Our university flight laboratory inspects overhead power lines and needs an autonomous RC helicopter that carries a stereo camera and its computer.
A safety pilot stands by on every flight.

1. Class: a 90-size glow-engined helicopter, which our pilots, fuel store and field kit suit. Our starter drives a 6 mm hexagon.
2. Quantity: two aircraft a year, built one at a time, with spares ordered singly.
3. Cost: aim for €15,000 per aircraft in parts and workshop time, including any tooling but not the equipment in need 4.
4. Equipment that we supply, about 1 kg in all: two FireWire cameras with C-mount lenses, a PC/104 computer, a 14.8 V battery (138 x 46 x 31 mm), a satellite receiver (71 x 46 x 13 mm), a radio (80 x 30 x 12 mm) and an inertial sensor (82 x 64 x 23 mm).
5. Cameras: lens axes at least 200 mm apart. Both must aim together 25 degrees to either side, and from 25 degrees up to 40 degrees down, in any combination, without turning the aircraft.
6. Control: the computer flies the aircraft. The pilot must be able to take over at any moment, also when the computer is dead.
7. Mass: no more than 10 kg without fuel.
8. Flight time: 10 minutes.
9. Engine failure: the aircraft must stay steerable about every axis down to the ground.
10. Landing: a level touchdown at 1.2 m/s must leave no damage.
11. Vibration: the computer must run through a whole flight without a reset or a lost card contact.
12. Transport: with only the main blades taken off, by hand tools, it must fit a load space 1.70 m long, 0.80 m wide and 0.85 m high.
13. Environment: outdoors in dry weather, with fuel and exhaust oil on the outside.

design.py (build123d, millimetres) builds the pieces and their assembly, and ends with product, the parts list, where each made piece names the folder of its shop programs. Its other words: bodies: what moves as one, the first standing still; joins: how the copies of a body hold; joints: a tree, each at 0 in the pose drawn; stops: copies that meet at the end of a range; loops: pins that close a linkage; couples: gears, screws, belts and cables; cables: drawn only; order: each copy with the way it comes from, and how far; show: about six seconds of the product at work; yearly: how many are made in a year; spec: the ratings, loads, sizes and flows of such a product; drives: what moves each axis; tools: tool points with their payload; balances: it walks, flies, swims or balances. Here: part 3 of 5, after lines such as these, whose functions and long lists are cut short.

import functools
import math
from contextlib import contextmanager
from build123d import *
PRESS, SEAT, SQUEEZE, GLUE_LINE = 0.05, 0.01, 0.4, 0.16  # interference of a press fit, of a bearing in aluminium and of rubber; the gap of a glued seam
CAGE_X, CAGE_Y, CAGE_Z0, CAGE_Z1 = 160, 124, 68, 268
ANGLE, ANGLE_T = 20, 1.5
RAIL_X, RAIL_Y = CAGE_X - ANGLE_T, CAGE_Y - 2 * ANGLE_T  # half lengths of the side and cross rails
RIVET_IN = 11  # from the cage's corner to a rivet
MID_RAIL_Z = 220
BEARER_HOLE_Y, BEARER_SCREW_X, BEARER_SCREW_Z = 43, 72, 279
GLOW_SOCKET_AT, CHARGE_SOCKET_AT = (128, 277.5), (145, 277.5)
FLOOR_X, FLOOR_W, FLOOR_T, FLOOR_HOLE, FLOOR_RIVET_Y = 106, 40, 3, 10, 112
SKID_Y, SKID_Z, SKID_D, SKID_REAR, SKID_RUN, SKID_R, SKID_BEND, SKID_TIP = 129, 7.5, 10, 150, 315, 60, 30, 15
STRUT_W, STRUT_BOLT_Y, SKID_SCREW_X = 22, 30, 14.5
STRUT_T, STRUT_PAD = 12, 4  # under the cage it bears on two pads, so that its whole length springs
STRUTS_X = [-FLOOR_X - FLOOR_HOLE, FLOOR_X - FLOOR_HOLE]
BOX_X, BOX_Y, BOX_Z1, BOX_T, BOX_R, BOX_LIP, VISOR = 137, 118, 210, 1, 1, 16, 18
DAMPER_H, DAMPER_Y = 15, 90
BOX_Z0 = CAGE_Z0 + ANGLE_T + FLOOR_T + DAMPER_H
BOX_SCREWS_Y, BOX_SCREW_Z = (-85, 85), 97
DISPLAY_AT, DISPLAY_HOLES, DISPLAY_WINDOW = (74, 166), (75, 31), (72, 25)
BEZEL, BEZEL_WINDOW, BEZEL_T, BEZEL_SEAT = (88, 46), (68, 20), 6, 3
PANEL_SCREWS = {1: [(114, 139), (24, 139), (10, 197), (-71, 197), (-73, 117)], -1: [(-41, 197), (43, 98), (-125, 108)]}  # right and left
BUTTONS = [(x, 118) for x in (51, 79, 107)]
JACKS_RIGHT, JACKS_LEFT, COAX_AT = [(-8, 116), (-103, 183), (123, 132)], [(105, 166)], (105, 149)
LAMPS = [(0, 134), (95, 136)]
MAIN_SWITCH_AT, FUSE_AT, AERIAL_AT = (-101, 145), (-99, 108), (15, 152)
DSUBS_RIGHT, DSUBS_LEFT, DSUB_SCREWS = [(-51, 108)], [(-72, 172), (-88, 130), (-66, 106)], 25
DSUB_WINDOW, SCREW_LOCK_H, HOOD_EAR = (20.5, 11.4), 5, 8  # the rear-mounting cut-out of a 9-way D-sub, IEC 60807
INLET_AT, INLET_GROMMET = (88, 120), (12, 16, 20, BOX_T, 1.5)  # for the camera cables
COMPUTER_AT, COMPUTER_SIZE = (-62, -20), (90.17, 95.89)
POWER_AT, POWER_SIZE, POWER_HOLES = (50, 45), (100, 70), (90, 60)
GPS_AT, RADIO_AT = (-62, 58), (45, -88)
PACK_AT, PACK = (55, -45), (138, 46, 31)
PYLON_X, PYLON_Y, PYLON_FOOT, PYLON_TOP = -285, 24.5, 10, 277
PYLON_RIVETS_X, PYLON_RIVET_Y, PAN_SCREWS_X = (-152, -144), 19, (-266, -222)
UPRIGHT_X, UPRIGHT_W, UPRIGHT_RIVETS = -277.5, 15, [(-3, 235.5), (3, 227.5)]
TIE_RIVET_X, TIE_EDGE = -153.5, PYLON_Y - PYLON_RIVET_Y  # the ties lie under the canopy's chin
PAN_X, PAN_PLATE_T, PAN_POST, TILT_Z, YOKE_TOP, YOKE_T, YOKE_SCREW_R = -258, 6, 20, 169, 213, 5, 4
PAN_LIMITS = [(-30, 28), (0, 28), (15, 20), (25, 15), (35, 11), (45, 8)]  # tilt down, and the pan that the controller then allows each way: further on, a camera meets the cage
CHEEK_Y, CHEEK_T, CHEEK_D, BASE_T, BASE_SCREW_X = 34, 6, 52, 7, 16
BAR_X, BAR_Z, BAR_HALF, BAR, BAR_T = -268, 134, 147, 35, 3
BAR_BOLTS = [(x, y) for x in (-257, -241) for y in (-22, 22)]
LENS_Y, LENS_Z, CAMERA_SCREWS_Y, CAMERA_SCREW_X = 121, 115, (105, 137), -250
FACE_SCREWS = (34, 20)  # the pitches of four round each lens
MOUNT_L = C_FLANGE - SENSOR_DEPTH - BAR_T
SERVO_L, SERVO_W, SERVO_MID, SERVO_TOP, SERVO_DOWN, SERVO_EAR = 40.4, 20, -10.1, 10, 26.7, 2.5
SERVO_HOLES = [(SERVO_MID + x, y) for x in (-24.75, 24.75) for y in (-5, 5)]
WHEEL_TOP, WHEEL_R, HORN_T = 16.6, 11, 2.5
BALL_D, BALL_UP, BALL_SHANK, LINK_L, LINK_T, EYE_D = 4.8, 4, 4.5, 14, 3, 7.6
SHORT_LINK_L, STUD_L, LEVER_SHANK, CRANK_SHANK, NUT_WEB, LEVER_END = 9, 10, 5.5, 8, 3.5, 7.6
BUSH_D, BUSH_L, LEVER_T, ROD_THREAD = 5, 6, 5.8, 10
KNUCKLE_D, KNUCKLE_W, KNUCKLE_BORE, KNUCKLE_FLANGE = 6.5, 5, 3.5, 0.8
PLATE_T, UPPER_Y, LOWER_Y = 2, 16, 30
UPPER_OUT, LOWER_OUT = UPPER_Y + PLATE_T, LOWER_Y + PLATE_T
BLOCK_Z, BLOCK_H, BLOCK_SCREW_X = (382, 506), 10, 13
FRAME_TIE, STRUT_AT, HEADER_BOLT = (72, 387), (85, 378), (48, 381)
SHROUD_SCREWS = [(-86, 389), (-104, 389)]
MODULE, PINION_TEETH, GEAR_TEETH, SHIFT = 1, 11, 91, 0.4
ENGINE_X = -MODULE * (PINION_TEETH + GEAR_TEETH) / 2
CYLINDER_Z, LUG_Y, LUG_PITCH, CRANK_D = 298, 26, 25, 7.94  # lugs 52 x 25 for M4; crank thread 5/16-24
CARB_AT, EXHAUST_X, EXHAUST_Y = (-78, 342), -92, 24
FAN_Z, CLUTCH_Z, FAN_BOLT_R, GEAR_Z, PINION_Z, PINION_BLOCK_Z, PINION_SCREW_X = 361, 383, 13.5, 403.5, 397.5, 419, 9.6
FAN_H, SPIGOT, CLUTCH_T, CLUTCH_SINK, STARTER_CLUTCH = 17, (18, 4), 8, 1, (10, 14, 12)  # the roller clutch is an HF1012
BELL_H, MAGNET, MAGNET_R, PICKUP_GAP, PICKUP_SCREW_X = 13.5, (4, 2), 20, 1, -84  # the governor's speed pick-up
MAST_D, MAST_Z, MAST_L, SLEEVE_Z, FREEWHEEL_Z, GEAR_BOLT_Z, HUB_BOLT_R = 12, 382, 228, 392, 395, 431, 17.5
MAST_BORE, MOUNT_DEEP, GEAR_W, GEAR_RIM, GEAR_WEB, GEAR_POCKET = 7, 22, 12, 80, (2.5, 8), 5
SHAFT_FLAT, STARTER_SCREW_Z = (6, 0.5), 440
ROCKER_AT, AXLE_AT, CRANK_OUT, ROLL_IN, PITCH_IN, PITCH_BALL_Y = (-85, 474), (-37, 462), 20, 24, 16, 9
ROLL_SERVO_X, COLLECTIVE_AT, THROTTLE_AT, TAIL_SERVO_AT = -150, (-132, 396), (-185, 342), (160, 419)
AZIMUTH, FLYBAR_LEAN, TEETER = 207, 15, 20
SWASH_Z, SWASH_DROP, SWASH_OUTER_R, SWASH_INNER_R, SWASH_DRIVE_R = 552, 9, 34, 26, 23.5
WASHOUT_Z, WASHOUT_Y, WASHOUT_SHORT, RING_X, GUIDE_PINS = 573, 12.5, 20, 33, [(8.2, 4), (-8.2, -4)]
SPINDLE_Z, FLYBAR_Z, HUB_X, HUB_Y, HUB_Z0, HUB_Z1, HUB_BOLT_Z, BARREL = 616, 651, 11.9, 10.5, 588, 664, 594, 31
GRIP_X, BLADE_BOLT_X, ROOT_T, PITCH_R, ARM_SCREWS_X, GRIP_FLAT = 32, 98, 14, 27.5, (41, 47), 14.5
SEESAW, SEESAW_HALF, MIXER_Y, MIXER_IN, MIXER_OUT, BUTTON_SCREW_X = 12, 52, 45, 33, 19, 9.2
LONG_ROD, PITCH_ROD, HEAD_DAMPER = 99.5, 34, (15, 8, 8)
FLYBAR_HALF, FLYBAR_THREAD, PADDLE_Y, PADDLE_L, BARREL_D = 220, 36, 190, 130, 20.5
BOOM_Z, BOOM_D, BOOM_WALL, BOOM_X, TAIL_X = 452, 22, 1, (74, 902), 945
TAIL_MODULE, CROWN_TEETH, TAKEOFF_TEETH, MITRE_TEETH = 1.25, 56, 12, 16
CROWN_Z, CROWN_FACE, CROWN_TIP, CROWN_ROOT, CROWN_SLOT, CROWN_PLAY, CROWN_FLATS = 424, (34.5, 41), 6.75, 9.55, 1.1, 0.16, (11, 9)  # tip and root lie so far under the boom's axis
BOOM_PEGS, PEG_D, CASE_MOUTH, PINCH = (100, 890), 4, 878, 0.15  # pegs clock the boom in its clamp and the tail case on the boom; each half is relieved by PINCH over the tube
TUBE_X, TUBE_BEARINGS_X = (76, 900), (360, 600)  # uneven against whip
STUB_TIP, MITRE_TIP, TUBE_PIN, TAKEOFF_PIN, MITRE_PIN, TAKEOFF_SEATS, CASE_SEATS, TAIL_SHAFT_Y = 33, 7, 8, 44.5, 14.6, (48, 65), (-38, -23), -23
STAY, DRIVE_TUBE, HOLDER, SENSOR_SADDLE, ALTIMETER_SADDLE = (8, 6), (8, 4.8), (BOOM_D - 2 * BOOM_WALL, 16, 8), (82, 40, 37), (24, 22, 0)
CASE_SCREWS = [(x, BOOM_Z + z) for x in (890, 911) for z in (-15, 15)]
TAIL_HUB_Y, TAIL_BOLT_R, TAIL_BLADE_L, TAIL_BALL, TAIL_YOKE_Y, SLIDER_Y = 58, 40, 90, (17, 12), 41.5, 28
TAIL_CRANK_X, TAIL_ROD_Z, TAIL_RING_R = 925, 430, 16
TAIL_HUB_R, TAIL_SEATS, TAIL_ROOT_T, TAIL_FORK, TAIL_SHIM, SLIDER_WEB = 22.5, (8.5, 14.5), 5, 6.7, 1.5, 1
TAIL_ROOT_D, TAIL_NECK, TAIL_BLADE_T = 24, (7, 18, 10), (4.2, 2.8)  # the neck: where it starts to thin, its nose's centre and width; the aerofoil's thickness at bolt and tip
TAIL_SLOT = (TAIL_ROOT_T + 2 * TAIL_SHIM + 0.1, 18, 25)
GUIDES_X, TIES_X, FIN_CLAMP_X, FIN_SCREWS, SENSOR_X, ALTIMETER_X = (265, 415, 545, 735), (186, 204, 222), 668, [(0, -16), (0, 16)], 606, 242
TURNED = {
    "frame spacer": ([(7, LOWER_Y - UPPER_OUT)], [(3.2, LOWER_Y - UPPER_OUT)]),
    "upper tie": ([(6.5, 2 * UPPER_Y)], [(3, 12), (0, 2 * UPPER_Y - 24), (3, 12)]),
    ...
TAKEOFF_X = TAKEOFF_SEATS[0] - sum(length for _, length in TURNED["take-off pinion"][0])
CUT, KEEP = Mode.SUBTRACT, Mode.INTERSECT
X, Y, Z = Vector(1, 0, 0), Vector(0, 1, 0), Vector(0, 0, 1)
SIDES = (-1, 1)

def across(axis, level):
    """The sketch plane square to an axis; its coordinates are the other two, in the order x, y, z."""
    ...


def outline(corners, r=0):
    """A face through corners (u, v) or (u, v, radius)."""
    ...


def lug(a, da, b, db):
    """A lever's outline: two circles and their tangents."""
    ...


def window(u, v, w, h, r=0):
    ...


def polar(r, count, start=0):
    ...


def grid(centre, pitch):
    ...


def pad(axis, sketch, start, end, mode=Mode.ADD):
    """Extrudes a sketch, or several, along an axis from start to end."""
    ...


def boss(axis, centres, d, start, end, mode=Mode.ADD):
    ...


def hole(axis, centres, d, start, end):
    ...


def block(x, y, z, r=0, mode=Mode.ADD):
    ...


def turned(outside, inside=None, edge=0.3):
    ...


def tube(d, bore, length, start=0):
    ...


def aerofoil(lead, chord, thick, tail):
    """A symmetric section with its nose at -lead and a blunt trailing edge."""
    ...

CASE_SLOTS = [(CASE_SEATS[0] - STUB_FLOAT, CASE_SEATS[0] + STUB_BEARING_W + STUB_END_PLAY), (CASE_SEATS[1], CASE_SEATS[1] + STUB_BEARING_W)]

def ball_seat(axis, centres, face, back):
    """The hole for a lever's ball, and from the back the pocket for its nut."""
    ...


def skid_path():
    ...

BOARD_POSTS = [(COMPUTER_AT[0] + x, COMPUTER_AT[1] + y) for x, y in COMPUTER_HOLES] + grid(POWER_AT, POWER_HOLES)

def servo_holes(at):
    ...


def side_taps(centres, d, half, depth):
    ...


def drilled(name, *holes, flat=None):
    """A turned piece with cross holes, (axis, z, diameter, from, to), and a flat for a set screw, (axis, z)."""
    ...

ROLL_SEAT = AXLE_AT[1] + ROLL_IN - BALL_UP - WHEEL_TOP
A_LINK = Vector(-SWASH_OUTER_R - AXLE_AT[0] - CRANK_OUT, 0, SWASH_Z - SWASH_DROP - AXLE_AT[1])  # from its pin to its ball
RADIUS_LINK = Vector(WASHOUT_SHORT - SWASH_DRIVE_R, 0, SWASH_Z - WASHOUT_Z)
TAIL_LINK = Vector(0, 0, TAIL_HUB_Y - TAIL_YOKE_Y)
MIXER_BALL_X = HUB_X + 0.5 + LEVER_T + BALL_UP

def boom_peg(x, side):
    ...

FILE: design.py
def make_tail_case(side):  # about the crossing of the boom's axis and the tail shaft
    screws = [(x - TAIL_X, z - BOOM_Z) for x, z in CASE_SCREWS]
    mouth, far = CASE_MOUTH - TAIL_X, (24.5 if side < 0 else 18.5)
    with BuildPart() as half:
        boss("X", (0, 0), 28, mouth, 0)
        boss("Y", (0, 0), 29, -17, 13)
        boss("Y", (0, 0), 17, -24.5, 18.5)
        boss("Y", screws, 8, -15, 15)
        if side > 0:  # the bellcrank's bracket
            pad("Z", lug((TAIL_CRANK_X - TAIL_X, 8), 13, (TAIL_CRANK_X - TAIL_X, SLIDER_Y), 8), -15, -7)
            hole("Z", (TAIL_CRANK_X - TAIL_X, SLIDER_Y), 2.3, -15, -7)
        hole("X", (0, 0), BOOM_D, mouth, BOOM_X[1] - TAIL_X)
        hole("X", (0, 0), 8.5, mouth, 0)
        for slot in CASE_SLOTS:
            hole("X", (0, 0), 11, *slot)
        hole("X", (0, 0), 24, -18, 0)
        hole("Y", (0, 0), 25, -14, 11)
        hole("Y", (0, 0), 14, -18, 0)
        hole("Y", (0, 0), 11, -23, 17)
        hole("Y", (0, 0), 8.5, -far, far)
        hole("Y", screws, 3.3, -15, 15)
        block((mouth, 20), (-side * 50, 0), (-30, 30), mode=CUT)
        block((mouth, BOOM_X[1] - TAIL_X), (0, side * PINCH), (-30, 30), mode=CUT)
        boom_peg(BOOM_PEGS[1] - TAIL_X, side)
    return half.part

def make_tail_grip():  # along z from its inner end; x is the leading side, and y the shaft's direction
    (_, arm), (body, _) = TURNED["tail grip"][0]
    bolt, (fork, slot, cheek) = TAIL_BOLT_R - TAIL_SEATS[0], TAIL_SLOT
    with BuildPart() as grip:
        turned(*TURNED["tail grip"])
        pad("Z", window(0, 0, 40, 40) - lug((0, 0), body, (TAIL_BALL[1], 0), 4.6), 0, arm, CUT)
        hole("Z", (TAIL_BALL[1], 0), 2, 0, arm)
        pad("X", outline([(-fork / 2, 40), (-fork / 2, slot, 2), (fork / 2, slot, 2), (fork / 2, 40)]), -body, body, CUT)
        pad("X", [outline([(s * TAIL_FORK, 40), (s * TAIL_FORK, cheek, 2), (s * body, cheek), (s * body, 40)]) for s in SIDES], -body, body, CUT)
        hole("Y", (0, bolt), 3.1, -body, body)
    return grip.part


def make_tail_blade():  # a bought blade; its flat root is faired into an aerofoil that thins toward the tip
    (flat, neck, nose), r, face = TAIL_NECK, TAIL_ROOT_D / 2, TAIL_ROOT_T / 2
    with BuildPart() as blade:
        loft([across("X", x) * Rot(0, 0, 180) * aerofoil(9, 29, thick, 0.9) for x, thick in zip((0, TAIL_BLADE_L), TAIL_BLADE_T)])
        pad("Z", outline([(0, 10), (TAIL_BLADE_L, 10, 5), (TAIL_BLADE_L - 5, -21, 4), (25, -21, 12), (0, -11)]), -face, face, KEEP)
        pad("Z", lug((0, 0), TAIL_ROOT_D, (neck, 0), nose), -face, face)
        pad("Y", [outline([(flat, s * face), (neck + nose / 2, s * TAIL_BLADE_T[0] / 2), (neck + nose / 2, s * face)]) for s in SIDES], -r, r, CUT)
        hole("Z", (0, 0), 3.1, -TAIL_ROOT_T, TAIL_ROOT_T)
    return blade.part


def make_tail_yoke():  # its hinges lie under the grips' balls
    with BuildPart() as yoke:
        boss("Z", (0, 0), 10, -4.5, 2)
        boss("Z", (0, 0), 7.6, SLIDER_Y + SLIDER_WEB / 2 + 2.5 - TAIL_YOKE_Y, -4.5)
        for s in SIDES:
            pad("Z", lug((0, 0), 9, (s * (TAIL_BALL[0] - 3), s * (TAIL_BALL[1] - 6)), 5), -2, 2)
            ends = (s * (TAIL_BALL[1] - 10), s * (TAIL_BALL[1] - KNUCKLE_W / 2 - 0.1))
            boss("Y", (s * TAIL_BALL[0], 0), 6, *ends)
            hole("Y", (s * TAIL_BALL[0], 0), 1.7, *ends)
        hole("Z", (0, 0), 6.05, SLIDER_Y - TAIL_YOKE_Y, 2)
    return yoke.part


def make_slider_ring():
    half, foot = SLIDER_WEB / 2 + 2.5, BALL_UP - TAIL_RING_R
    with BuildPart() as ring:
        pad("Y", lug((0, 0), 14, (0, foot), 5), -half, half)
        block((-5, 5), (-half, half), (foot - 5, foot), mode=CUT)
        hole("Y", (0, 0), 8.8, -half, half)
        side_taps((0, 0), 10 - SEAT, half, 2.5)
        hole("Z", (0, 0), 2, foot, foot + 5.6)
    return ring.part


def make_tail_crank():  # the origin is on its pivot, level with the boom's axis
    top, low, reach = -15.1, TAIL_ROD_Z - BALL_UP - BOOM_Z, TAIL_X - TAIL_CRANK_X
    with BuildPart() as crank:
        pad("Z", lug((0, 0), 9, (reach, 0), 8), top - LEVER_T, top)
        boss("Z", (reach, 0), 8, top, 1.5 - TAIL_RING_R)
        pad("X", outline([(-3, top - 2), (-11, top - 2), (-20, low), (-SLIDER_Y, low), (-SLIDER_Y, low - LEVER_T), (-19, low - LEVER_T), (-9, top - LEVER_T), (-3, top - LEVER_T)]), -3, 3)
        boss("Z", (0, -SLIDER_Y), LEVER_END, low - LEVER_T, low)
        hole("Z", (0, 0), BUSH_D, -30, 0)
        hole("Z", (reach, 0), BALL_D + 0.05, -30, 0)
        ball_seat("Z", [(0, -SLIDER_Y)], low, low - LEVER_T)
    return crank.part


def make_fin():
    with BuildPart() as fin:
        pad("Z", outline([(872, 436), (884, 474), (910, 504), (928, 504), (919, 470, 10), (919, 436, 10), (958, 299), (926, 299)], 4), 0, PLATE_T)
        pad("Z", [outline(c, 2) for c in ([(883, 428), (914, 428), (926, 384), (900, 384)], [(903, 377), (928, 377), (948, 308), (931, 308)], [(897, 477), (914, 477), (920, 497), (913, 497)], [(887, 445), (912, 445), (912, 459), (890, 459)])], 0, PLATE_T, CUT)
        hole("Z", CASE_SCREWS, 3.2, 0, PLATE_T)
    return fin.part


def make_tailplane():
    half = [(18, 14), (46, 106), (20, 106), (-20, 14)]
    with BuildPart() as fin:
        pad("Z", outline(half + [(x, -y) for x, y in half[::-1]], 5), 0, PLATE_T)
        pad("Z", [outline([(x, s * y) for x, y in ((-6, 28), (15, 28), (36, 97), (24, 97))], 3) for s in SIDES], 0, PLATE_T, CUT)
        hole("Z", FIN_SCREWS, 3.2, 0, PLATE_T)
    return fin.part


def boom_ring(length, d=BOOM_D + 5):
    boss("X", (0, 0), d, -length / 2, length / 2)


def make_fin_clamp():  # the bolt across its slit also takes the two stays
    with BuildPart() as clamp:
        boom_ring(16)
        block((-8, 8), (-21, 21), (7, 15))
        block((-8, 8), (-9, 9), (-18.5, -8))
        hole("X", (0, 0), BOOM_D, -8, 8)
        block((-8, 8), (-0.75, 0.75), (-20, 0), mode=CUT)
        hole("Y", (0, -14.5), 3.2, -10, 10)
        hole("Z", FIN_SCREWS, 2.3, 7, 15)
    return clamp.part


STAY_ENDS = [(STRUT_AT[0], LOWER_OUT + 3, STRUT_AT[1]), (FIN_CLAMP_X, 12, BOOM_Z - 14.5)]
STAY_RUN = Vector(*STAY_ENDS[1]) - Vector(*STAY_ENDS[0])
STAY_YAW = math.degrees(math.asin(-STAY_RUN.Y / STAY_RUN.length))


def make_stay_end():  # the eye's bolt lies on y; the spigot leaves along x, splayed
    with BuildPart() as end:
        with Locations(Rot(0, 0, -STAY_YAW) * Pos(22, 0, 0) * Rot(0, 90, 0)):
            Cylinder(2.95, 23)
        pad("Y", lug((0, 0), 8, (10.5, 0), 6.4), -3, 3)
        hole("Y", (0, 0), 3.2, -3, 3)
    return end.part


def make_rod_guide():  # the rod sinks as the servo's horn swings, so the eye lies low
    eye = (0, TAIL_ROD_Z - BOOM_Z - 1.3)
    with BuildPart() as guide:
        boom_ring(9, BOOM_D + 6)
        pad("X", lug((0, -10), 8, eye, 11), -2, 2)
        hole("X", (0, 0), BOOM_D + GLUE_LINE, -5, 5)
        hole("X", eye, 6.5, -2, 2)
    return guide.part


def make_saddle(length, width, screws):  # carries a sensor on the boom
    with BuildPart() as saddle:
        for s in SIDES:
            boss("X", (0, 0), BOOM_D + 4, s * (length / 2 - 8), s * length / 2)
            block((s * (length / 2 - 8), s * length / 2), (-6, 6), (10, 17))
        block((-length / 2, length / 2), (-width / 2, width / 2), (17, 20), 3)
        hole("X", (0, 0), BOOM_D + GLUE_LINE, -length / 2, length / 2)
        if screws:
            hole("Z", [(s * screws, 0) for s in SIDES], 2.3, 12.5, 20)
    return saddle.part


def make_boom():
    length = BOOM_X[1] - BOOM_X[0]
    with BuildPart() as boom:
        boss("Z", (0, 0), BOOM_D, 0, length)
        hole("Z", (0, 0), BOOM_D - 2 * BOOM_WALL, 0, length)
        hole("X", [(0, x - BOOM_X[0]) for x in BOOM_PEGS], PEG_D + 0.1, -BOOM_D, BOOM_D)
    return boom.part


def make_boom_stay():
    return tube(*STAY, STAY_L)


def make_rubber_ring(d, bore, length):
    return tube(d + SQUEEZE, bore - SQUEEZE, length)


def make_front_stub():
    return drilled("front stub", *(("X", x - STUB_TIP, 2, -3, 3) for x in (TAKEOFF_PIN, TUBE_X[0] + TUBE_PIN)))


def make_rear_stub():
    return drilled("rear stub", *(("X", x - MITRE_TIP, 2, -3, 3) for x in (MITRE_PIN, TAIL_X - TUBE_X[1] + TUBE_PIN)))


def make_tail_shaft():
    return drilled("tail shaft", ("X", -MITRE_PIN - TAIL_SHAFT_Y, 2, -3, 3), flat=("Y", TAIL_HUB_Y - TAIL_SHAFT_Y))


def make_tail_hub():
    return drilled("tail hub", ("Y", TAIL_HUB_R, 5, -7, 7), ("X", TAIL_HUB_R, 3, 0, 7))


def make_freewheel_sleeve():
    return drilled("sleeve", ("Y", GEAR_BOLT_Z - SLEEVE_Z, 3.1, -9, 9))


def make_mast_collar():
    return drilled("mast collar", ("X", 4, 3, -11, 11))


# ---------------------------------------------------------------- Putting it together
# Each copy is entered once, in the order of assembly, with its place, its body and the way it comes from.
PLACES, BODIES, JOINS, JOINTS, LOOPS, STEPS, NOW = {}, {"frame": []}, [], [], [], [[]], [(Location(), "frame")]
RODS = {}


def on(point, z=Z, x=None):
    z = Vector(z).normalized()
    x = Vector(x) if x is not None else Y if abs(z.X) > 0.9 else X
    return Plane(Vector(point), x - z * x.dot(z), z).location


def plain_list(v):
    return [round(c, 4) for c in v]


def point(p):
    return (NOW[-1][0] * Pos(Vector(p))).position


def heading(v):
    return point(v) - point((0, 0, 0))


@contextmanager
def within(frame=Location(), body=None):
    NOW.append((NOW[-1][0] * frame, body or NOW[-1][1]))
    yield
    NOW.pop()


def copy(piece, at=Location(), body=None, **joins):
    PLACES.setdefault(piece, []).append(NOW[-1][0] * at)
    name = f"{piece}-{len(PLACES[piece])}"
    BODIES.setdefault(body or NOW[-1][1], []).append(name)
    JOINS.extend([name, other, how] for how, others in joins.items() for other in ([others] if isinstance(others, str) else others))
    return name


def step(names, way=None, travel=60):
    """way: where the copies come from, or a list of moves from their place outward."""
    moves = {} if way is None else {"path": [plain_list(heading(v)) for v in way]} if isinstance(way, list) else {"from": plain_list(heading(way).normalized()), "travel": travel}
    STEPS[-1].append({"put": list(names), **moves})
    return names


def put(piece, at=Location(), way=None, travel=60, body=None, **joins):
    return step([copy(piece, at, body, **joins)], way, travel)[0]


def fit(piece, points, way, body=None, travel=45, x=None, **joins):
    """Screws, nuts, rivets and bushes that come in along their own axis."""
    return step([copy(piece, on(p, way, x), body, **joins) for p in points], way, travel)


@contextmanager
def group(name, way=None, travel=60):
    STEPS.append([])
    yield
    steps = STEPS.pop()
    STEPS[-1].append({"group": name, "steps": steps})
    step(["@" + name], way, travel)


def at_y(points, y):
    return [(x, y, z) for x, z in points]


def at_z(points, z):
    return [(x, y, z) for x, y in points]


def bearing(size, start, axis, shaft, seat, way, bodies=(None, None), travel=30):
    at = on(start, axis)
    grips = [{"press": other} if other else {} for other in (shaft, seat)]
    return step([copy(f"Bearing {size} inner", at, bodies[0], **grips[0]), copy(f"Bearing {size} outer", at, bodies[1], **grips[1])], way, travel)


def joint(name, kind, base, at, axis, limits=None, **more):
    """The body that it moves has the joint's name."""
    JOINTS.append({"name": name, "type": kind, "on": base, "moves": name, "at": plain_list(point(at)), "axis": plain_list(heading(axis)), **({"range": limits} if limits else {}), **more})


def thrust_bearing(size, start, shaft_body, travel):
    step([copy(f"Thrust cage {size}", on((start, 0, 0), X)), copy(f"Thrust washer {size}", on((start, 0, 0), X), shaft_body)], X, travel)


def servo(name, at, limits, way, output="Servo arm", turn=0, case="Servo", **more):
    joint(name, "hinge", NOW[-1][1], at.position, Plane(at).z_dir, limits, **more)
    DRIVEN[name] = step([copy(case, at), copy(output, at * Rot(0, 0, turn), name)], way)


def ball(centre, axis, body=None, piece="Link ball"):
    name = put(piece, on(centre, axis), axis, 20, body)
    return {"copy": name, "at": point(centre), "axis": heading(axis), "body": body or NOW[-1][1]}


def horn_ball(centre, axis, body, side):
    """A ball on a thin horn, locked by a nut that is slid in under it from the side."""
    put("Nut M2", on(Vector(centre) - axis * (BALL_UP + HORN_T), -axis), side, 8, body)
    return ball(centre, axis, body)


def lever_ball(centre, axis, body=None, piece="Lever ball", web=NUT_WEB):
    """A ball through a nylon lever, with its nut put in from behind."""
    seat = ball(centre, axis, body, piece)
    put("Nut M2", on(Vector(centre) - axis * (BALL_UP + web), -axis), -axis, 14, body)
    return seat


def link_end(centre, along, axis):
    """A short ball link on a stud; along: from the ball to the piece that carries it."""
    put("Link stud", on(Vector(centre) + along * (SHORT_LINK_L - STUD_L / 2), -along), -along, 15)
    put("Short ball link", on(centre, axis - along * axis.dot(along), along), -along, 15)


def hinged_link(piece, name, pin, run, way):
    """A piece that hinges on y at pin, with a ball link at the end of run."""
    with group(name, way), within(body=name):
        put(piece, on(pin, run, Y.cross(run)))
        link_end(Vector(pin) + run, -run.normalized(), X)


def socket_on(name, b, axis):
    JOINTS.append({"name": name, "type": "ball", "on": b["body"], "moves": name, "at": plain_list(b["at"]), "axis": plain_list(axis)})


def close(name, b):
    LOOPS.append({"between": [name, b["body"]], "at": plain_list(b["at"]), "type": "ball"})


def pin_loop(first, second, at, axis, half=2):
    """A link's hinge pin, which bears at both of its ends."""
    LOOPS.extend({"between": [first, second], "at": plain_list(point(Vector(at) + axis * s * half)), "axis": plain_list(heading(axis))} for s in SIDES)


def rod(piece, name, a, b, threaded=False):
    """A threaded rod with a ball link on each end, from ball a to ball b."""
    run = b["at"] - a["at"]
    along, length = run.normalized(), RODS.setdefault(piece, round(run.length - 12))
    put(piece, NOW[-1][0].inverse() * on(a["at"] + along * (run.length - length) / 2, along), along if threaded else None, length, name)
    for end, way in ((a, along), (b, -along)):
        put("Ball link", NOW[-1][0].inverse() * Plane(end["at"], way, end["axis"] - way * end["axis"].dot(way)).location, -way, 20, name)
    socket_on(name, a, along)
    close(name, b)


def pushrod(piece, name, a, b, way):
    with group(name, way, 40):
        rod(piece, name, a, b)


def swing(frame, local, target, length):
    """The turn about the frame's x that brings a point of a lever to a rod's length from the target below or above it."""
    off = lambda a: ((frame * Rot(a, 0, 0) * Pos(*local)).position - target).length - length
    low, high = -60.0, 60.0
    for _ in range(40):
        low, high = ((low + high) / 2, high) if off(low) * off((low + high) / 2) > 0 else (low, (low + high) / 2)
    return Rot(low, 0, 0)


def pivot(base, axis, screw, body):
    """A flanged bush screwed to a face, for a lever to run on."""
    fit("Pivot bush", [base], axis, body, 20)
    fit(screw, [Vector(base) + axis * (BUSH_L + 1)], axis, body, 25)


def knuckle_pivot(pin, axis, body):
    """The flanged bush of a knuckle, screwed to the boss behind it."""
    base = Vector(pin) - axis * (KNUCKLE_W / 2 + 0.1)
    fit("Knuckle bush", [base], axis, body, 12)
    fit("Tapping screw 2.2x13", [base + axis * (KNUCKLE_W + 0.2 + KNUCKLE_FLANGE)], axis, body, 15)


def build_cage():
    rail = lambda heel, flat, up: on(heel, up, flat.cross(up))
    floor = CAGE_Z0 + ANGLE_T
    for k, s in enumerate(SIDES):
        if not k:
            put("Floor bar", Pos(-FLOOR_X, 0, floor))
        put("Bottom side rail", rail((0, s * (CAGE_Y - ANGLE_T), CAGE_Z0), -s * Y, Z), s * Y)
    put("Floor bar", Pos(FLOOR_X, 0, floor), Z)
    fit("Rivet 3x4.5", at_z([p for s in SIDES for p in grid((s * FLOOR_X, 0), (2 * FLOOR_HOLE, 2 * FLOOR_RIVET_Y))], floor + FLOOR_T), Z)
    step([copy("Bottom cross rail", rail((s * RAIL_X, 0, floor), -s * X, Z)) for s in SIDES], Z)
    for sx in SIDES:
        for sy in SIDES:
            name = "Rear post" if sx > 0 else "Front left post" if sy < 0 else "Front right post"
            put(name, on((sx * CAGE_X, sy * CAGE_Y, CAGE_Z0 if sx == sy else CAGE_Z1), sx * sy * Z, -sx * X), sx * X + sy * Y)
    put("Middle cross rail", rail((-RAIL_X, 0, MID_RAIL_Z), X, -Z), Z, 90)
    step([copy("Top cross rail", rail((s * RAIL_X, 0, CAGE_Z1 - ANGLE_T), -s * X, -Z)) for s in SIDES], Z)
    step([copy("Top side rail", rail((0, s * (CAGE_Y - ANGLE_T), CAGE_Z1), -s * Y, -Z)) for s in SIDES], Z)
    levels = [CAGE_Z0 + RIVET_IN, CAGE_Z1 - RIVET_IN]
    for s in SIDES:
        fit("Rivet 3x3", [(i * (CAGE_X - RIVET_IN), s * CAGE_Y, z) for i in SIDES for z in levels], s * Y)
        fit("Rivet 3x3", [(s * CAGE_X, i * (RAIL_Y - RIVET_IN), z) for i in SIDES for z in levels + [MID_RAIL_Z - RIVET_IN] * (s < 0)], s * X)
    step([copy(f"{side} bracket arm", Pos(0, s * PYLON_Y, MID_RAIL_Z)) for side, s in (("Left", -1), ("Right", 1))], -X, 80)
    fit("Rivet 3x3", [(x, s * PYLON_RIVET_Y, MID_RAIL_Z + ANGLE_T) for x in PYLON_RIVETS_X for s in SIDES], Z, travel=20)
    step([copy("Bearer", rail((0, s * LOWER_OUT, CAGE_Z1 - ANGLE_T), s * Y, Z)) for s in SIDES], Z)
    fit("Rivet 3x3", at_z(grid((0, 0), (2 * (CAGE_X - RIVET_IN), 2 * BEARER_HOLE_Y)), CAGE_Z1), Z)
    fit("Glow socket", at_y([GLOW_SOCKET_AT], LOWER_OUT + ANGLE_T), Y)
    fit("Charge socket", at_y([CHARGE_SOCKET_AT], LOWER_OUT + ANGLE_T), Y)
    fit("Panel nut M8", at_y([GLOW_SOCKET_AT, CHARGE_SOCKET_AT], LOWER_OUT), -Y, travel=20)
    with group("skids", -Z):
        put("Skid", Pos(SKID_REAR, -SKID_Y, SKID_Z))
        struts = [put("Skid strut", Pos(x, 0, 0), X, 320, press="Skid-1") for x in STRUTS_X]
        put("Skid", Pos(SKID_REAR, SKID_Y, SKID_Z), -X, 320, press=struts)
        fit("Tapping screw 2.2x6.5", [(x + SKID_SCREW_X, s * SKID_Y, 2 * SKID_Z + 0.5) for x in STRUTS_X for s in SIDES], Z, travel=10)
        way = skid_path()
        for k, s in enumerate(SIDES):
            with within(Pos(SKID_REAR, s * SKID_Y, SKID_Z)):
                fit("Tube plug", [way @ 0], -(way % 0), press=f"Skid-{k + 1}")
                fit("Tube plug", [way @ 1], way % 1, press=f"Skid-{k + 1}")
    bolts = [(x, s * STRUT_BOLT_Y) for x in STRUTS_X for s in SIDES]
    fit("Screw M3x25", at_z(bolts, floor - STRUT_PAD - STRUT_T), -Z)
    fit("Locknut M3", at_z(bolts, floor + FLOOR_T), Z)


def build_box():
    floor, feet = BOX_Z0 + BOX_T, grid((FLOOR_HOLE, 0), (2 * FLOOR_X, 2 * DAMPER_Y))
    with group("box", [Z * 16, Y * 290]):
        put("Box chassis")
        step([copy("Board standoff", Pos(*p, BOX_Z0), press="Box chassis-1") for p in BOARD_POSTS], -Z)
        step([copy("Gel damper", Pos(*p, BOX_Z0 - DAMPER_H)) for p in feet], -Z)
        fit("Button screw M4x5", at_z(feet, floor), Z, travel=140)
        for s, parts, dsubs in ((1, (("Push button", BUTTONS), ("Panel lamp", LAMPS), ("Panel socket", JACKS_RIGHT)), DSUBS_RIGHT), (-1, (("Sensor socket", JACKS_LEFT), ("Aerial socket", [COAX_AT])), DSUBS_LEFT)):
            for piece, centres in parts:
                fit(piece, at_y(centres, s * BOX_Y), s * Y)
                fit("Panel nut M8", at_y(centres, s * (BOX_Y - BOX_T)), -s * Y, travel=25)
            piece, centre = ("Fuse holder", FUSE_AT) if s > 0 else ("Aerial", AERIAL_AT)
            fit(piece, at_y([centre], s * BOX_Y), s * Y)
            fit("Panel nut M12", at_y([centre], s * (BOX_Y - BOX_T)), -s * Y, travel=35)
            fit("Button screw M3x6", at_y(PANEL_SCREWS[s], s * BOX_Y), s * Y)
            fit("Thin nut M3", at_y(PANEL_SCREWS[s], s * (BOX_Y - BOX_T)), -s * Y, travel=20)
            step([copy("Serial socket", on(p, s * Y)) for p in at_y(dsubs, s * (BOX_Y - BOX_T))], -s * Y, 25)
            locks = [(x + i * DSUB_SCREWS / 2, z) for x, z in dsubs for i in SIDES]
            fit("Screw lock", at_y(locks, s * BOX_Y), s * Y)
        fit("Serial plug", at_y(DSUBS_LEFT, -BOX_Y - SCREW_LOCK_H), -Y)
        fit("Screw M3x12", at_y(locks, -BOX_Y - SCREW_LOCK_H - HOOD_EAR), -Y)
        fit("Main switch", at_y([MAIN_SWITCH_AT], BOX_Y), Y, x=Z, snap="Box chassis-1")
        corners = grid(DISPLAY_AT, DISPLAY_HOLES)
        fit("Display bezel", at_y([DISPLAY_AT], BOX_Y), Y)
        fit("Screw M2x12", at_y(corners, BOX_Y + BEZEL_SEAT), Y)
        fit("Display spacer", at_y(corners, BOX_Y - BOX_T), -Y, travel=20)
        put("Display", on((DISPLAY_AT[0], BOX_Y - BOX_T - 4, DISPLAY_AT[1]), Y, -X), -Y, 30)
        fit("Nut M2", at_y(corners, BOX_Y - BOX_T - 5.6), -Y, travel=20)
        put("Computer", Pos(*COMPUTER_AT, BOX_Z0 + 8), Z, 130)
        put("Power board", Pos(*POWER_AT, BOX_Z0 + 8), Z, 130)
        fit("Button screw M3x6", at_z(BOARD_POSTS, BOX_Z0 + 9.6), Z, travel=130)
        put("Computer battery", Pos(*PACK_AT, floor), Z, 130, glue="Box chassis-1")
        put("Satellite receiver", Pos(*GPS_AT, floor), Z, 130, glue="Box chassis-1")
        put("Radio link", Pos(*RADIO_AT, floor), Z, 130, glue="Box chassis-1")
        put("Box cover", way=Z, travel=130)
        fit("Inlet grommet", [(-BOX_X, *INLET_AT)], -X, snap="Box cover-1")
        for s in SIDES:
            fit("Tapping screw 2.9x6.5", [(s * BOX_X, y, BOX_SCREW_Z) for y in BOX_SCREWS_Y], s * X)
    fit("Button screw M4x8", at_z(feet, CAGE_Z0 + ANGLE_T), -Z)


def build_cameras():
    plate = MID_RAIL_Z - PAN_PLATE_T
    with group("pan plate", -Z):
        put("Pan plate", Pos(PAN_X, 0, plate))
        bearing("6802", (PAN_X, 0, MID_RAIL_Z - 5), Z, "Pan hub-1", "Pan plate-1", Z, ("pan", None))
        posts = [(PAN_X - x, y) for x, y in SERVO_HOLES]
        fit("Servo post", at_z(posts, MID_RAIL_Z), Z)
        ears = MID_RAIL_Z + PAN_POST + SERVO_EAR
        with group("pan servo", Z):
            servo("pan", on((PAN_X, 0, ears), -Z, -X), [s * max(pan for _, pan in PAN_LIMITS) for s in SIDES], None, "Servo bar", 90, limited_by={"tilt": PAN_LIMITS})
            with within(Pos(PAN_X, 0, ears - WHEEL_TOP), "pan"):
                put("Pan hub", Pos(0, 0, YOKE_TOP + WHEEL_TOP - ears), -Z)
                for s in SIDES:
                    put("Nut M2", Pos(0, s * WHEEL_R, HORN_T), s * Y, 8)
                fit("Screw M2x8", at_z(polar(WHEEL_R, 2, 90), -3), -Z)
        fit("Screw M3x8", at_z(posts, ears), Z)
    fit("Screw M3x6", [(x, s * PYLON_RIVET_Y, MID_RAIL_Z + ANGLE_T) for x in PAN_SCREWS_X for s in SIDES], Z)
    for s in SIDES:
        put("Bracket tie", on(((UPRIGHT_X + TIE_RIVET_X) / 2, s * PYLON_Y, CAGE_Z1 - ANGLE_T), Z, -s * X), Z)
        fit("Rivet 3x3", [(TIE_RIVET_X, s * PYLON_RIVET_Y, CAGE_Z1)], Z)
        put("Bracket post", on((UPRIGHT_X, s * PYLON_Y, 0), Z, s * X), s * Y)
        fit("Rivet 3x4.5", [(UPRIGHT_X + s * x, s * (PYLON_Y + 3), z) for x, z in (*UPRIGHT_RIVETS, (0, CAGE_Z1 - ANGLE_T + TIE_EDGE))], s * Y)
    with within(Pos(PAN_X, 0, TILT_Z), "pan"):
        put("Pan yoke", way=-Z)
        fit("Screw M3x12", at_z(polar(YOKE_SCREW_R, 2), YOKE_TOP - YOKE_T - TILT_Z), -Z, travel=80)
        seat = WHEEL_TOP - CHEEK_Y
        servo("tilt", on((0, seat, 0), -Y, -Z), [-30, 45], -Y, "Servo cross")
        fit("Tapping screw 2.9x9.5", [(y, seat - SERVO_EAR, -x) for x, y in SERVO_HOLES], -Y, travel=11)
        put("Driven cheek", on((0, -CHEEK_Y, 0), Z, -X), -Y, body="tilt")
        for x, z in polar(WHEEL_R, 4):
            put("Nut M2", on((x, HORN_T - CHEEK_Y, z), Y), Vector(x, 0, z), 8, "tilt")
        fit("Screw M2x10", at_y(polar(WHEEL_R, 4), -CHEEK_Y - CHEEK_T), -Y, "tilt")
        put("Idle cheek", Pos(0, CHEEK_Y + 0.1, 0), Y, body="tilt")
        pivot((0, CHEEK_Y, 0), Y, "Tapping screw 2.9x16", "pan")
    with within(body="tilt"):
        put("Tilt base", Pos(PAN_X, 0, BAR_Z), -Z)
        fit("Tapping screw 2.2x9.5", at_z(grid((PAN_X, 0), (2 * BASE_SCREW_X, 2 * CHEEK_Y + CHEEK_T)), BAR_Z + 3), -Z)
        put("Camera bar", Pos(BAR_X, 0, BAR_Z), -Z)
        fit("Tapping screw 2.9x9.5", at_z(BAR_BOLTS, BAR_Z - BAR_T), -Z)
        for side, s in (("Left", -1), ("Right", 1)):
            put(f"{side} camera", Pos(BAR_X + BAR_T, s * LENS_Y, LENS_Z), -Z)
            fit("Button screw M3x8", [(CAMERA_SCREW_X, s * y, BAR_Z) for y in CAMERA_SCREWS_Y], Z)
            fit("Screw M2x6", [(BAR_X, y, z) for y, z in grid((s * LENS_Y, LENS_Z), FACE_SCREWS)], -X)
            fit("Lens mount", [(BAR_X, s * LENS_Y, LENS_Z)], -X)
            fit("Lens", [(BAR_X - MOUNT_L, s * LENS_Y, LENS_Z)], -X)


def build_mast():
    joint("main rotor", "hinge", "frame", (0, 0, BLOCK_Z[1]), -Z)
    with within(Rot(0, 0, AZIMUTH), "main rotor"):
        put("Mast", Pos(0, 0, MAST_Z))
        with group("main gears", -Z):
            put("Freewheel hub", Pos(0, 0, FREEWHEEL_Z))
            put("Roller freewheel", Pos(0, 0, FREEWHEEL_Z + 5), Z, press=["Freewheel hub-1", "Freewheel sleeve-1"])
            for z, way in ((0, -Z), (16, Z)):
                put("Freewheel bearing", Pos(0, 0, FREEWHEEL_Z + z), way, press="Freewheel hub-1")
            put("Main gear", Pos(0, 0, GEAR_Z), Z)
            fit("Screw M2.5x10", at_z(polar(HUB_BOLT_R, 3, 30), GEAR_Z + GEAR_WEB[1]), Z)
            put("Freewheel sleeve", Pos(0, 0, SLEEVE_Z), -Z)
            put("Sleeve spacer", Pos(0, 0, PINION_BLOCK_Z - 3), Z)
            with group("pinion block", Z), within(Rot(0, 0, -AZIMUTH) * Pos(ENGINE_X, 0, PINION_BLOCK_Z), "frame"):
                seat = put("Pinion block")
                bearing("688", (0, 0, 0), Z, "Pinion-1", seat, -Z, ("clutch bell", None))
                bearing("685", (0, 0, 11), Z, "Starter shaft-1", seat, Z, ("crankshaft", None))
                bearing("6802", (-ENGINE_X, 0, 0), Z, "Freewheel sleeve-1", seat, -Z, ("main rotor", None))
            put("Crown gear", Pos(0, 0, CROWN_Z), Z)
        fit("Screw M3x25", [(0, -CROWN_FLATS[0], GEAR_BOLT_Z)], -Y)
        fit("Locknut M3", [(0, CROWN_FLATS[1], GEAR_BOLT_Z)], Y)
        put("Mast collar", Pos(0, 0, BLOCK_Z[1] - 9), Z, 130)
        for s in SIDES:
            fit("Set screw M3x4", [(s * (MAST_D / 2 + 4), 0, BLOCK_Z[1] - 5)], s * X)
    for k, (way, z) in enumerate(((-Z, BLOCK_Z[0]), (Z, BLOCK_Z[1] + BLOCK_H))):
        with group(f"bearing block {k + 1}", way, 130), within(on((0, 0, z), -way)):
            seat = put("Bearing block")
            bearing("6901", (0, 0, BLOCK_H - 6), Z, "Mast-1", seat, Z, ("main rotor", None))


def build_pinion():
    joint("clutch bell", "hinge", "frame", (ENGINE_X, 0, PINION_BLOCK_Z), Z)
    with within(Pos(ENGINE_X, 0, 0)):
        with group("bell", -Z), within(Rot(0, 0, 180 / PINION_TEETH - (AZIMUTH - 180) * GEAR_TEETH / PINION_TEETH), "clutch bell"):
            put("Clutch bell", Pos(0, 0, CLUTCH_Z))
            put("Clutch liner", Pos(0, 0, CLUTCH_Z), -Z, glue="Clutch bell-1")
            bearing("685", (0, 0, CLUTCH_Z + 9), Z, "Starter shaft-1", "Clutch bell-1", -Z, ("crankshaft", None))
            fit("Magnet", at_z(polar(MAGNET_R, 2), CLUTCH_Z + BELL_H - MAGNET[1]), Z, glue="Clutch bell-1")
            put("Pinion", Pos(0, 0, PINION_Z), Z)
        with within(Rot(0, 0, 180), "crankshaft"):
            put("Starter shaft", Pos(0, 0, CLUTCH_Z - SPIGOT[1]), -Z, 80)
            put("Starter coupling", Pos(0, 0, PINION_BLOCK_Z + 16), Z)
            fit("Set screw M4x4", [(6.5 - SHAFT_FLAT[1], 0, STARTER_SCREW_Z)], X)

def build_tail():
    """The boom with all that is on it; the origin lies on its axis."""
    takeoff = (180 / TAKEOFF_TEETH + AZIMUTH * CROWN_TEETH / TAKEOFF_TEETH) % (360 / TAKEOFF_TEETH) - 90  # where the teeth mesh
    tail_angle = -takeoff - 90 - 180 / MITRE_TEETH
    joint("tail drive", "hinge", "frame", (50, 0, 0), X)
    joint("tail rotor", "hinge", "frame", (TAIL_X, 0, 0), Y)
    put("Boom", on((BOOM_X[0], 0, 0), X))
    ring = lambda piece, x, how: put(piece, Pos(x, 0, 0), X, BOOM_X[1] - x + 60, **{how: "Boom-1"})
    for x in TIES_X:
        ring("Cable tie", x, "clamp")
    ring("Altimeter saddle", ALTIMETER_X, "glue")
    for x in GUIDES_X[:3]:
        ring("Rod guide", x + 6, "glue")
    ring("Sensor saddle", SENSOR_X, "glue")
    ring("Fin clamp", FIN_CLAMP_X, "clamp")
    ring("Rod guide", GUIDES_X[3], "glue")
    put("Altimeter", Pos(ALTIMETER_X, 0, 20), Z, glue="Altimeter saddle-1")  # foam tape
    put("Inertial sensor", Pos(SENSOR_X, 0, 20), Z)
    fit("Tapping screw 2.9x9.5", [(SENSOR_X + s * 37, 0, 23) for s in SIDES], Z)
    put("Tailplane", Pos(FIN_CLAMP_X, 0, 15), Z)
    fit("Tapping screw 2.9x9.5", [(FIN_CLAMP_X + x, y, 15 + PLATE_T) for x, y in FIN_SCREWS], Z)
    put("Satellite aerial", Pos(FIN_CLAMP_X + 2, 0, 15 + PLATE_T), Z, glue="Tailplane-1")  # it looks up, far from the engine, on foam tape
    with within(Rot(takeoff, 0, 0), "tail drive"):
        with group("drive shaft", X, 900):
            shaft = put("Drive tube", on((TUBE_X[0], 0, 0), X, Z))
            for x, way in zip(TUBE_BEARINGS_X, (-X, X)):
                outer = bearing("688", (x, 0, 0), X, shaft, None, way, (None, "frame"), 340)[1]
                put("Bearing holder", on((x - 1.5, 0, 0), X), way, 340, "frame", press=[outer, "Boom-1"])
            for stub, tip, end, way in (("Front stub", STUB_TIP, TUBE_X[0], -X), ("Rear stub", TAIL_X - MITRE_TIP, TUBE_X[1], X)):
                name = put(stub, on((tip, 0, 0), -way, Z), way)
                put("Grooved pin 2x8", Pos(X * end - way * TUBE_PIN - Z * 4), Z, 20, press=[shaft, name])
        for stub, gear, apex, pin, seats, way in (("Front stub-1", "Take-off pinion", 0, TAKEOFF_PIN, TAKEOFF_SEATS[::-1], -X), ("Rear stub-1", "Mitre gear", TAIL_X, MITRE_PIN, [TAIL_X + x for x in CASE_SEATS], X)):
            for x in seats:
                bearing("685", (x, 0, 0), X, stub, None, way, (None, "frame"), 50)
            wheel = put(gear, on((apex or TAKEOFF_X, 0, 0), X, -Z), way)
            put("Grooved pin 2x12", Pos(X * apex - way * pin - Z * 6), Z, 20, press=[wheel, stub])
    for s in SIDES:
        put("Boom clamp", Rot(90 - 90 * s, 0, 0), s * Y)
    with group("tail shaft", -Y, 100), within(on((TAIL_X, 0, 0), Y, X) * Rot(0, 0, tail_angle), "tail rotor"):
        put("Tail shaft", Pos(0, 0, TAIL_SHAFT_Y))
        wheel = put("Mitre gear", way=-Z)
        put("Grooved pin 2x12", on((-6, 0, -MITRE_PIN), X), X, 20, press=[wheel, "Tail shaft-1"])
        bearing("685", (0, 0, TAIL_SHAFT_Y), Z, "Tail shaft-1", None, -Z, (None, "frame"))
        put("Tail spacer", Pos(0, 0, -7), Z, 80)
        bearing("685", (0, 0, 12), Z, "Tail shaft-1", None, Z, (None, "frame"), 60)
    put("Left tail case", Pos(TAIL_X, 0, 0), -Y)
    put("Right tail case", Pos(TAIL_X, 0, 0), Y, 80)
    with within(Pos(0, 0, -BOOM_Z)):
        put("Fin", on((0, -15, 0), -Y), -Y)
        fit("Screw M3x40", at_y(CASE_SCREWS, -15 - PLATE_T), -Y, travel=50)
        fit("Locknut M3", at_y(CASE_SCREWS, 15), Y)
    rotor = on((TAIL_X, TAIL_HUB_Y, 0), Y, X) * Rot(0, 0, tail_angle)
    joint("tail slider", "turn-slide", "tail rotor", (TAIL_X, SLIDER_Y, 0), Y)
    joint("slider ring", "hinge", "tail slider", (TAIL_X, SLIDER_Y, 0), Y)
    with group("tail slider", Y), within(body="tail slider"):
        # the sleeve stands on its flange in a stepped anvil, which also backs the first outer ring; each bearing is pushed by both of its rings
        sleeve = put("Slider sleeve", on((TAIL_X, SLIDER_Y - SLIDER_WEB / 2 - 3.5, 0), Y))
        bearing("MR106", (TAIL_X, SLIDER_Y - SLIDER_WEB / 2, 0), -Y, sleeve, "Slider ring-1", Y, (None, "slider ring"))
        put("Slider ring", Pos(TAIL_X, SLIDER_Y, 0), Y, body="slider ring")
        bearing("MR106", (TAIL_X, SLIDER_Y + SLIDER_WEB / 2, 0), Y, sleeve, "Slider ring-1", Y, (None, "slider ring"))
        BALLS["slider"] = ball((TAIL_X, SLIDER_Y, -TAIL_RING_R), -Z, "slider ring")
        put("Tail yoke", rotor * Pos(0, 0, TAIL_YOKE_Y - TAIL_HUB_Y), Y, glue="Slider sleeve-1")
    with within(rotor, "tail rotor"):
        put("Tail hub", on((-TAIL_HUB_R, 0, 0), X, Y), Z)
        fit("Set screw M3x4", [(0, 6.5 - SHAFT_FLAT[1], 0)], Y)
        for k in (1, 2):
            grip, link = f"tail grip {k}", f"tail link {k}"
            with within(Rot(0, 0, 180 * (k - 1)), grip):
                joint(grip, "hinge", "tail rotor", (14, 0, 0), X)
                with group(grip, X):
                    seat = put("Tail grip", on((TAIL_SEATS[0], 0, 0), X, Y))
                    for x, way in zip(TAIL_SEATS, (-X, X)):
                        bearing("MR105", (x, 0, 0), X, "Tail hub-1", seat, way, ("tail rotor", None))
                    thrust_bearing("MR105", TAIL_SEATS[1] + 4, "tail rotor", 30)
                    b = ball((*TAIL_BALL, 0), X)
                fit("Washer M3", [(TAIL_HUB_R, 0, 0)], X, "tail rotor")
                fit("Screw M3x8", [(TAIL_HUB_R + 0.5, 0, 0)], X, "tail rotor")
                hinge = Vector(*TAIL_BALL, TAIL_YOKE_Y - TAIL_HUB_Y)
                hinged_link("Tail link", link, hinge, TAIL_LINK, [X * 4.5, Y * 30])
                socket_on(link, b, heading(Z))
                knuckle_pivot(hinge, Y, "tail slider")
                pin_loop(link, "tail slider", hinge, Y)
                with group(f"tail blade {k}", X):
                    blade = put("Tail blade", Pos(TAIL_BOLT_R, 0, 0))
                    for z, way in ((-TAIL_ROOT_T / 2 - TAIL_SHIM, -Z), (TAIL_ROOT_T / 2, Z)):
                        put("Blade spacer", Pos(TAIL_BOLT_R, 0, z), way, glue=blade)
                fit("Screw M3x20", [(TAIL_BOLT_R, 0, TAIL_FORK)], Z)
                fit("Locknut M3", [(TAIL_BOLT_R, 0, -TAIL_FORK)], -Z, travel=12)
    joint("tail crank", "hinge", "frame", (TAIL_CRANK_X, SLIDER_Y, -18), Z)
    rod("Tail rod", "tail rod", {"at": TAIL_HORN, "axis": Y, "body": "tail pitch"}, {"at": Vector(TAIL_CRANK_X, 0, TAIL_ROD_Z), "axis": Z, "body": "tail crank"}, True)
    with group("tail crank", -Z), within(Pos(TAIL_CRANK_X, SLIDER_Y, 0), "tail crank"):
        put("Tail bellcrank")
        lever_ball((0, -SLIDER_Y, TAIL_ROD_Z - BOOM_Z), Z)
    pivot((TAIL_CRANK_X, SLIDER_Y, -15), -Z, "Tapping screw 2.9x13", "frame")
    LOOPS.append({"between": ["tail crank", "slider ring"], "at": plain_list(BALLS["slider"]["at"]), "type": "slot", "axis": [0, 1, 0], "along": [0, 0, 1]})


def build_controls():
    joint("rocker", "hinge", "frame", (ROCKER_AT[0], 0, ROCKER_AT[1]), -Y)
    axle = Vector(AXLE_AT[0], 0, AXLE_AT[1])
    joint("elevator lever", "hinge", "rocker", axle, Y)
    with group("elevator lever", [X * -6 + Z * 2, Z * 120]), within(Pos(axle), "elevator lever"):
        put("Elevator lever")
        BALLS["elevator"] = lever_ball((0, PITCH_BALL_Y, PITCH_IN), Y)
        hinged_link("A link", "A link", (CRANK_OUT, 0, 0), A_LINK, A_LINK)
        put("Grooved pin 2x18", on((CRANK_OUT, -9, 0), Y), Y, 25, press="Elevator lever-1")
        pin_loop("A link", "elevator lever", (CRANK_OUT, 0, 0), Y, 7.7)
    with group("rocker", Z, 90), within(body="rocker"):
        put("Rocker")
        BALLS["rocker"] = lever_ball((COLLECTIVE_AT[0] + WHEEL_R, -SIDE_BALL_Y, ROCKER_AT[1]), -Y)
        servo("roll", Pos(ROLL_SERVO_X, 0, ROLL_SEAT), [-38, 38], Z, "Servo cross")
        fit("Tapping screw 2.9x9.5", at_z(servo_holes((ROLL_SERVO_X, 0)), ROLL_SEAT + SERVO_EAR), Z)
    put("Crank axle", on(axle - Y * 30.2, Y), Y, 80, "rocker", press="Rocker-1")
    for side, s in (("left", -1), ("right", 1)):
        put("Thin nut M3", on((ROCKER_AT[0], s * UPPER_Y, ROCKER_AT[1]), -s * Y), Z)
        pivot((ROCKER_AT[0], s * UPPER_OUT, ROCKER_AT[1]), s * Y, "Screw M3x12", "frame")
        crank = f"{side} bellcrank"
        joint(crank, "hinge", "rocker", axle + Y * 27 * s, Y)
        with group(crank, s * Y), within(body=crank):
            put("Roll bellcrank", Pos(axle + Y * s * (SWASH_OUTER_R - BALL_UP - LEVER_T / 2)))
            BALLS[side], far = (lever_ball(axle + Vector(x, s * SWASH_OUTER_R, z), s * Y, piece="Crank ball", web=LEVER_T) for x, z in ((CRANK_OUT, 0), (0, ROLL_IN)))
        fit("Washer M3", [axle + Y * 30.2 * s], s * Y, "rocker")
        fit("Button screw M3x8", [axle + Y * 30.7 * s], s * Y, "rocker")
        pushrod("Roll rod", f"{side} roll rod", horn_ball((ROLL_SERVO_X, s * WHEEL_R, AXLE_AT[1] + ROLL_IN), Z, "roll", s * Y), far, Z + s * Y)
    pushrod("Elevator rod", "elevator rod", horn_ball((ROCKER_AT[0], PITCH_BALL_Y, ROCKER_AT[1]), Z, "pitch", X), BALLS["elevator"], Z)
    pushrod("Collective rod", "collective rod", horn_ball((COLLECTIVE_AT[0] + WHEEL_R, -SIDE_BALL_Y, COLLECTIVE_AT[1]), -Y, "collective", X), BALLS["rocker"], -Y)


def build_engine():
    joint("crankshaft", "hinge", "frame", (ENGINE_X, 0, FAN_Z - 20), Z)
    joint("throttle barrel", "hinge", "frame", (CARB_AT[0], 0, CARB_AT[1]), Y)
    with group("engine", -Z, 130), within(Pos(ENGINE_X, 0, 0)):
        step([copy("Engine", Pos(0, 0, CYLINDER_Z)), copy("Crankshaft", Pos(0, 0, FAN_Z), "crankshaft"), copy("Throttle barrel", Pos(CARB_AT[0] - ENGINE_X, 0, CARB_AT[1]), "throttle barrel")])
        put("Engine mount", Pos(0, 0, CYLINDER_Z), X)
        fit("Screw M4x16", [(-7, y, z) for y, z in grid((0, CYLINDER_Z), (2 * LUG_Y, LUG_PITCH))], -X, travel=18)
        with within(Pos(0, 0, FAN_Z), "crankshaft"):
            with group("fan", Z):
                put("Fan hub")
                put("Fan", way=-Z)
                fit("Screw M3x12", at_z(polar(FAN_BOLT_R, 2, 90), FAN_H - 8), -Z)
            fit("Crank nut", [(0, 0, 10)], Z)
            put("Clutch", Pos(0, 0, CLUTCH_Z - SPIGOT[1] - FAN_Z), Z)
            put("Starter freewheel", Pos(0, 0, CLUTCH_Z - SPIGOT[1] - FAN_Z), Z, press=["Clutch-1", "Starter shaft-1"])
            fit("Button screw M3x12", at_z(polar(FAN_BOLT_R, 2), CLUTCH_Z - FAN_Z + CLUTCH_T - CLUTCH_SINK), Z)
    for side, s in (("Left", -1), ("Right", 1)):
        put(f"{side} shroud", Pos(ENGINE_X, 0, CYLINDER_Z), s * Y)
        fit("Screw M3x12", at_y(SHROUD_SCREWS, s * (UPPER_OUT + 2)), s * Y)
    put("Header pipe", Pos(EXHAUST_X, -EXHAUST_Y, CYLINDER_Z), -Y)
    fit("Screw M3x10", [(EXHAUST_X, -EXHAUST_Y - 4, CYLINDER_Z + z) for z in (-15, 15)], -Y)
    ends = [horn_ball((x, -SIDE_BALL_Y, z + WHEEL_R), -Y, body, Z) for (x, z), body in ((THROTTLE_AT, "throttle"), (CARB_AT, "throttle barrel"))]
    pushrod("Throttle rod", "throttle rod", *ends, -Y)


def build_head():
    joint("swash ball", "slide", "main rotor", (0, 0, SWASH_Z), Z)
    joint("swashplate", "ball", "swash ball", (0, 0, SWASH_Z), Z)
    joint("swash ring", "hinge", "swashplate", (0, 0, SWASH_Z - SWASH_DROP), Z)
    joint("washout", "slide", "main rotor", (0, 0, WASHOUT_Z), Z)
    head, low = Rot(0, 0, AZIMUTH), SWASH_Z - SWASH_DROP
    halves = [(k, head * Rot(0, 0, 180 * (k - 1))) for k in (1, 2)]
    with group("swashplate", Z, 90):
        put("Swash outer ring", Pos(0, 0, low), body="swash ring")
        bearing("6805", (0, 0, low - 3), Z, "Swash inner ring-1", "Swash outer ring-1", Z, ("swashplate", "swash ring"))
        put("Swash inner ring", head * Pos(0, 0, low - 3), Z, body="swashplate")
        step([copy("Swivel ring", Pos(0, 0, SWASH_Z), "swashplate", press="Swash inner ring-1"), copy("Swivel ball", Pos(0, 0, SWASH_Z), "swash ball")], Z)
        outer = {name: ball(way * SWASH_OUTER_R + Z * low, way, "swash ring") for name, way in (("left", -Y), ("right", Y), ("front", -X))}
        for k, half in halves:
            with within(half, "swashplate"):
                BALLS["radius", k] = ball((-SWASH_DRIVE_R, 0, SWASH_Z), -X)
                BALLS["long", k] = ball((0, -SWASH_INNER_R, SWASH_Z), -Y)
    socket_on("A link", outer["front"], Z)
    for side, s in (("left", -1), ("right", 1)):
        pushrod("Swash rod", f"{side} swash rod", BALLS[side], outer[side], s * Y)
    with group("washout", Z, 60):
        put("Washout base", head * Pos(0, 0, WASHOUT_Z), body="washout")
        for k, half in halves:
            arm, link = f"washout arm {k}", f"radius link {k}"
            with within(half * Pos(0, 0, WASHOUT_Z), arm):
                joint(arm, "hinge", "washout", (0, WASHOUT_Y + 3, 0), Y)
                with group(arm, Y):
                    put("Washout arm")
                    BALLS["washout", k] = lever_ball((RING_X, 0, 0), -Y)
                    hinged_link("Radius link", link, (-WASHOUT_SHORT, 0, 0), RADIUS_LINK, -Y)
                    socket_on(link, BALLS["radius", k], Z)
                    knuckle_pivot((-WASHOUT_SHORT, 0, 0), -Y, arm)
                    pin_loop(link, arm, (-WASHOUT_SHORT, 0, 0), Y)
                pivot((0, WASHOUT_Y, 0), Y, "Tapping screw 2.9x13", "washout")
    seesaw = head * Pos(0, 0, FLYBAR_Z) * Rot(-FLYBAR_LEAN, 0, 0)
    with group("rotor head", Z, 60):
        with within(head, "main rotor"):
            put("Head hub", Pos(0, 0, SPINDLE_Z), clamp="Mast-1")
            step([copy("Guide pin", Pos(*p, HUB_Z0 - 18), press="Head hub-1") for p in GUIDE_PINS], -Z)
            joint("seesaw", "hinge", "main rotor", (0, 0, FLYBAR_Z), X, [FLYBAR_LEAN + s * TEETER for s in SIDES], holds_by="load")
        with within(seesaw, "flybar"):
            joint("flybar", "hinge", "seesaw", (0, 0, 0), Y)
            put("Seesaw", way=Z, body="seesaw")
            for s in SIDES:
                pivot((s * SEESAW / 2, 0, 0), s * X, "Screw M3x10", "seesaw")
                bearing("684", (0, s * SEESAW_HALF, 0), -s * Y, "Flybar-1", "Seesaw-1", s * Y, (None, "seesaw"))
            put("Flybar", on((0, -FLYBAR_HALF, 0), Y), Y, 300)
        for k, half in halves:
            side, mixer = seesaw * Rot(0, 0, 180 * (k - 1)), f"mixing lever {k}"
            with within(side, "flybar"):
                fit("Flybar spacer", [(0, -SEESAW_HALF, 0)], -Y, travel=200)
                with group(f"flybar arm {k}", -Y, 250):
                    put("Flybar arm")
                    BALLS["flybar", 3 - k] = ball((-RING_X, 0, 0), X)
                fit("Set screw M3x5", [(7, -SEESAW_HALF - 4.5, 0)], X)
            lever = side * Pos(0, -MIXER_Y, 0)
            lever *= swing(lever, (MIXER_BALL_X, MIXER_IN, 0), BALLS["long", k]["at"], LONG_ROD)
            with within(lever, mixer):
                joint(mixer, "hinge", "seesaw", (SEESAW / 2 + 3, 0, 0), X)
                with group(mixer, X, 15):
                    put("Mixing lever")
                    BALLS["in", k], BALLS["out", k] = (lever_ball((MIXER_BALL_X, y, 0), X) for y in (MIXER_IN, MIXER_OUT))
                pivot((SEESAW / 2, 0, 0), X, "Screw M3x10", "seesaw")
        for k, half in halves:
            ring = f"ring link {k}"
            with within(half * Pos(RING_X, 0, 0), ring):
                with group(ring, [X * -5, Z * -10, X * 60]):
                    put("Ring link", Pos(0, 0, FLYBAR_Z))
                    link_end((0, 0, FLYBAR_Z), -Z, X)
                    link_end((0, 0, WASHOUT_Z), Z, Y)
            socket_on(ring, BALLS["flybar", k], Z)
            close(ring, BALLS["washout", k])
        with within(head * Pos(0, 0, SPINDLE_Z), "main rotor"):
            for s in SIDES:
                fit("Head damper", [(s * (BARREL - 8), 0, 0)], s * X, press=["Head hub-1", "Spindle-1"])
            put("Spindle", on((-51, 0, 0), X), X, 110)
            put("Head button", Pos(0, 0, HUB_Z1 - SPINDLE_Z), Z)
            fit("Screw M2.5x12", at_z(polar(BUTTON_SCREW_X, 2), HUB_Z1 - SPINDLE_Z + 6), Z)
    with within(head, "main rotor"):
        fit("Screw M4x30", [(0, -HUB_Y, HUB_BOLT_Z)], -Y)
        fit("Locknut M4", [(0, HUB_Y, HUB_BOLT_Z)], Y)
    for k, half in halves:
        out = (half * Pos(0, -1, 0)).position
        pushrod("Long rod", f"long rod {k}", BALLS["long", k], BALLS["in", k], [(half * Pos(5, 0, 0)).position, out * 60])
        grip, axis = f"blade {k}", half * Pos(0, 0, SPINDLE_Z)
        GRIPS[grip] = axis * swing(axis, (MIXER_BALL_X, -PITCH_R, 0), BALLS["out", k]["at"], PITCH_ROD)
        with within(GRIPS[grip], grip):
            joint(grip, "hinge", "main rotor", (GRIP_X + 7, 0, 0), -X)
            fit("Spindle washer", [(BARREL, 0, 0)], X, "main rotor")
            with group(grip, X):
                seat = put("Blade grip", on((GRIP_X, 0, 0), X, Y))
                bearing("688", (GRIP_X, 0, 0), X, None, seat, -X, ("main rotor", None))
                fit("Grip spacer", [(GRIP_X + 5, 0, 0)], X, "main rotor", 80)
                bearing("688", (GRIP_X + 9, 0, 0), X, None, seat, X, ("main rotor", None), 80)
                thrust_bearing("688", GRIP_X + 14, "main rotor", 80)
                put("Pitch arm", way=-Y)
                fit("Screw M2.5x16", [(x, -26.5, 0) for x in ARM_SCREWS_X], -Y)
                BALLS["pitch", k] = ball((MIXER_BALL_X, -PITCH_R, 0), -X)
            fit("Washer M5", [(51, 0, 0)], X, "main rotor", 70)
            fit("Screw M5x10", [(52, 0, 0)], X, "main rotor", 80)
        pushrod("Pitch rod", f"pitch rod {k}", BALLS["out", k], BALLS["pitch", k], out - Z)
        with within(seesaw * Rot(0, 0, 180 * (k - 1)) * Pos(0, PADDLE_Y, 0), "flybar"):
            put("Nut M4", on((0, 0, 0), -Y), Y)
            put("Paddle", way=Y)
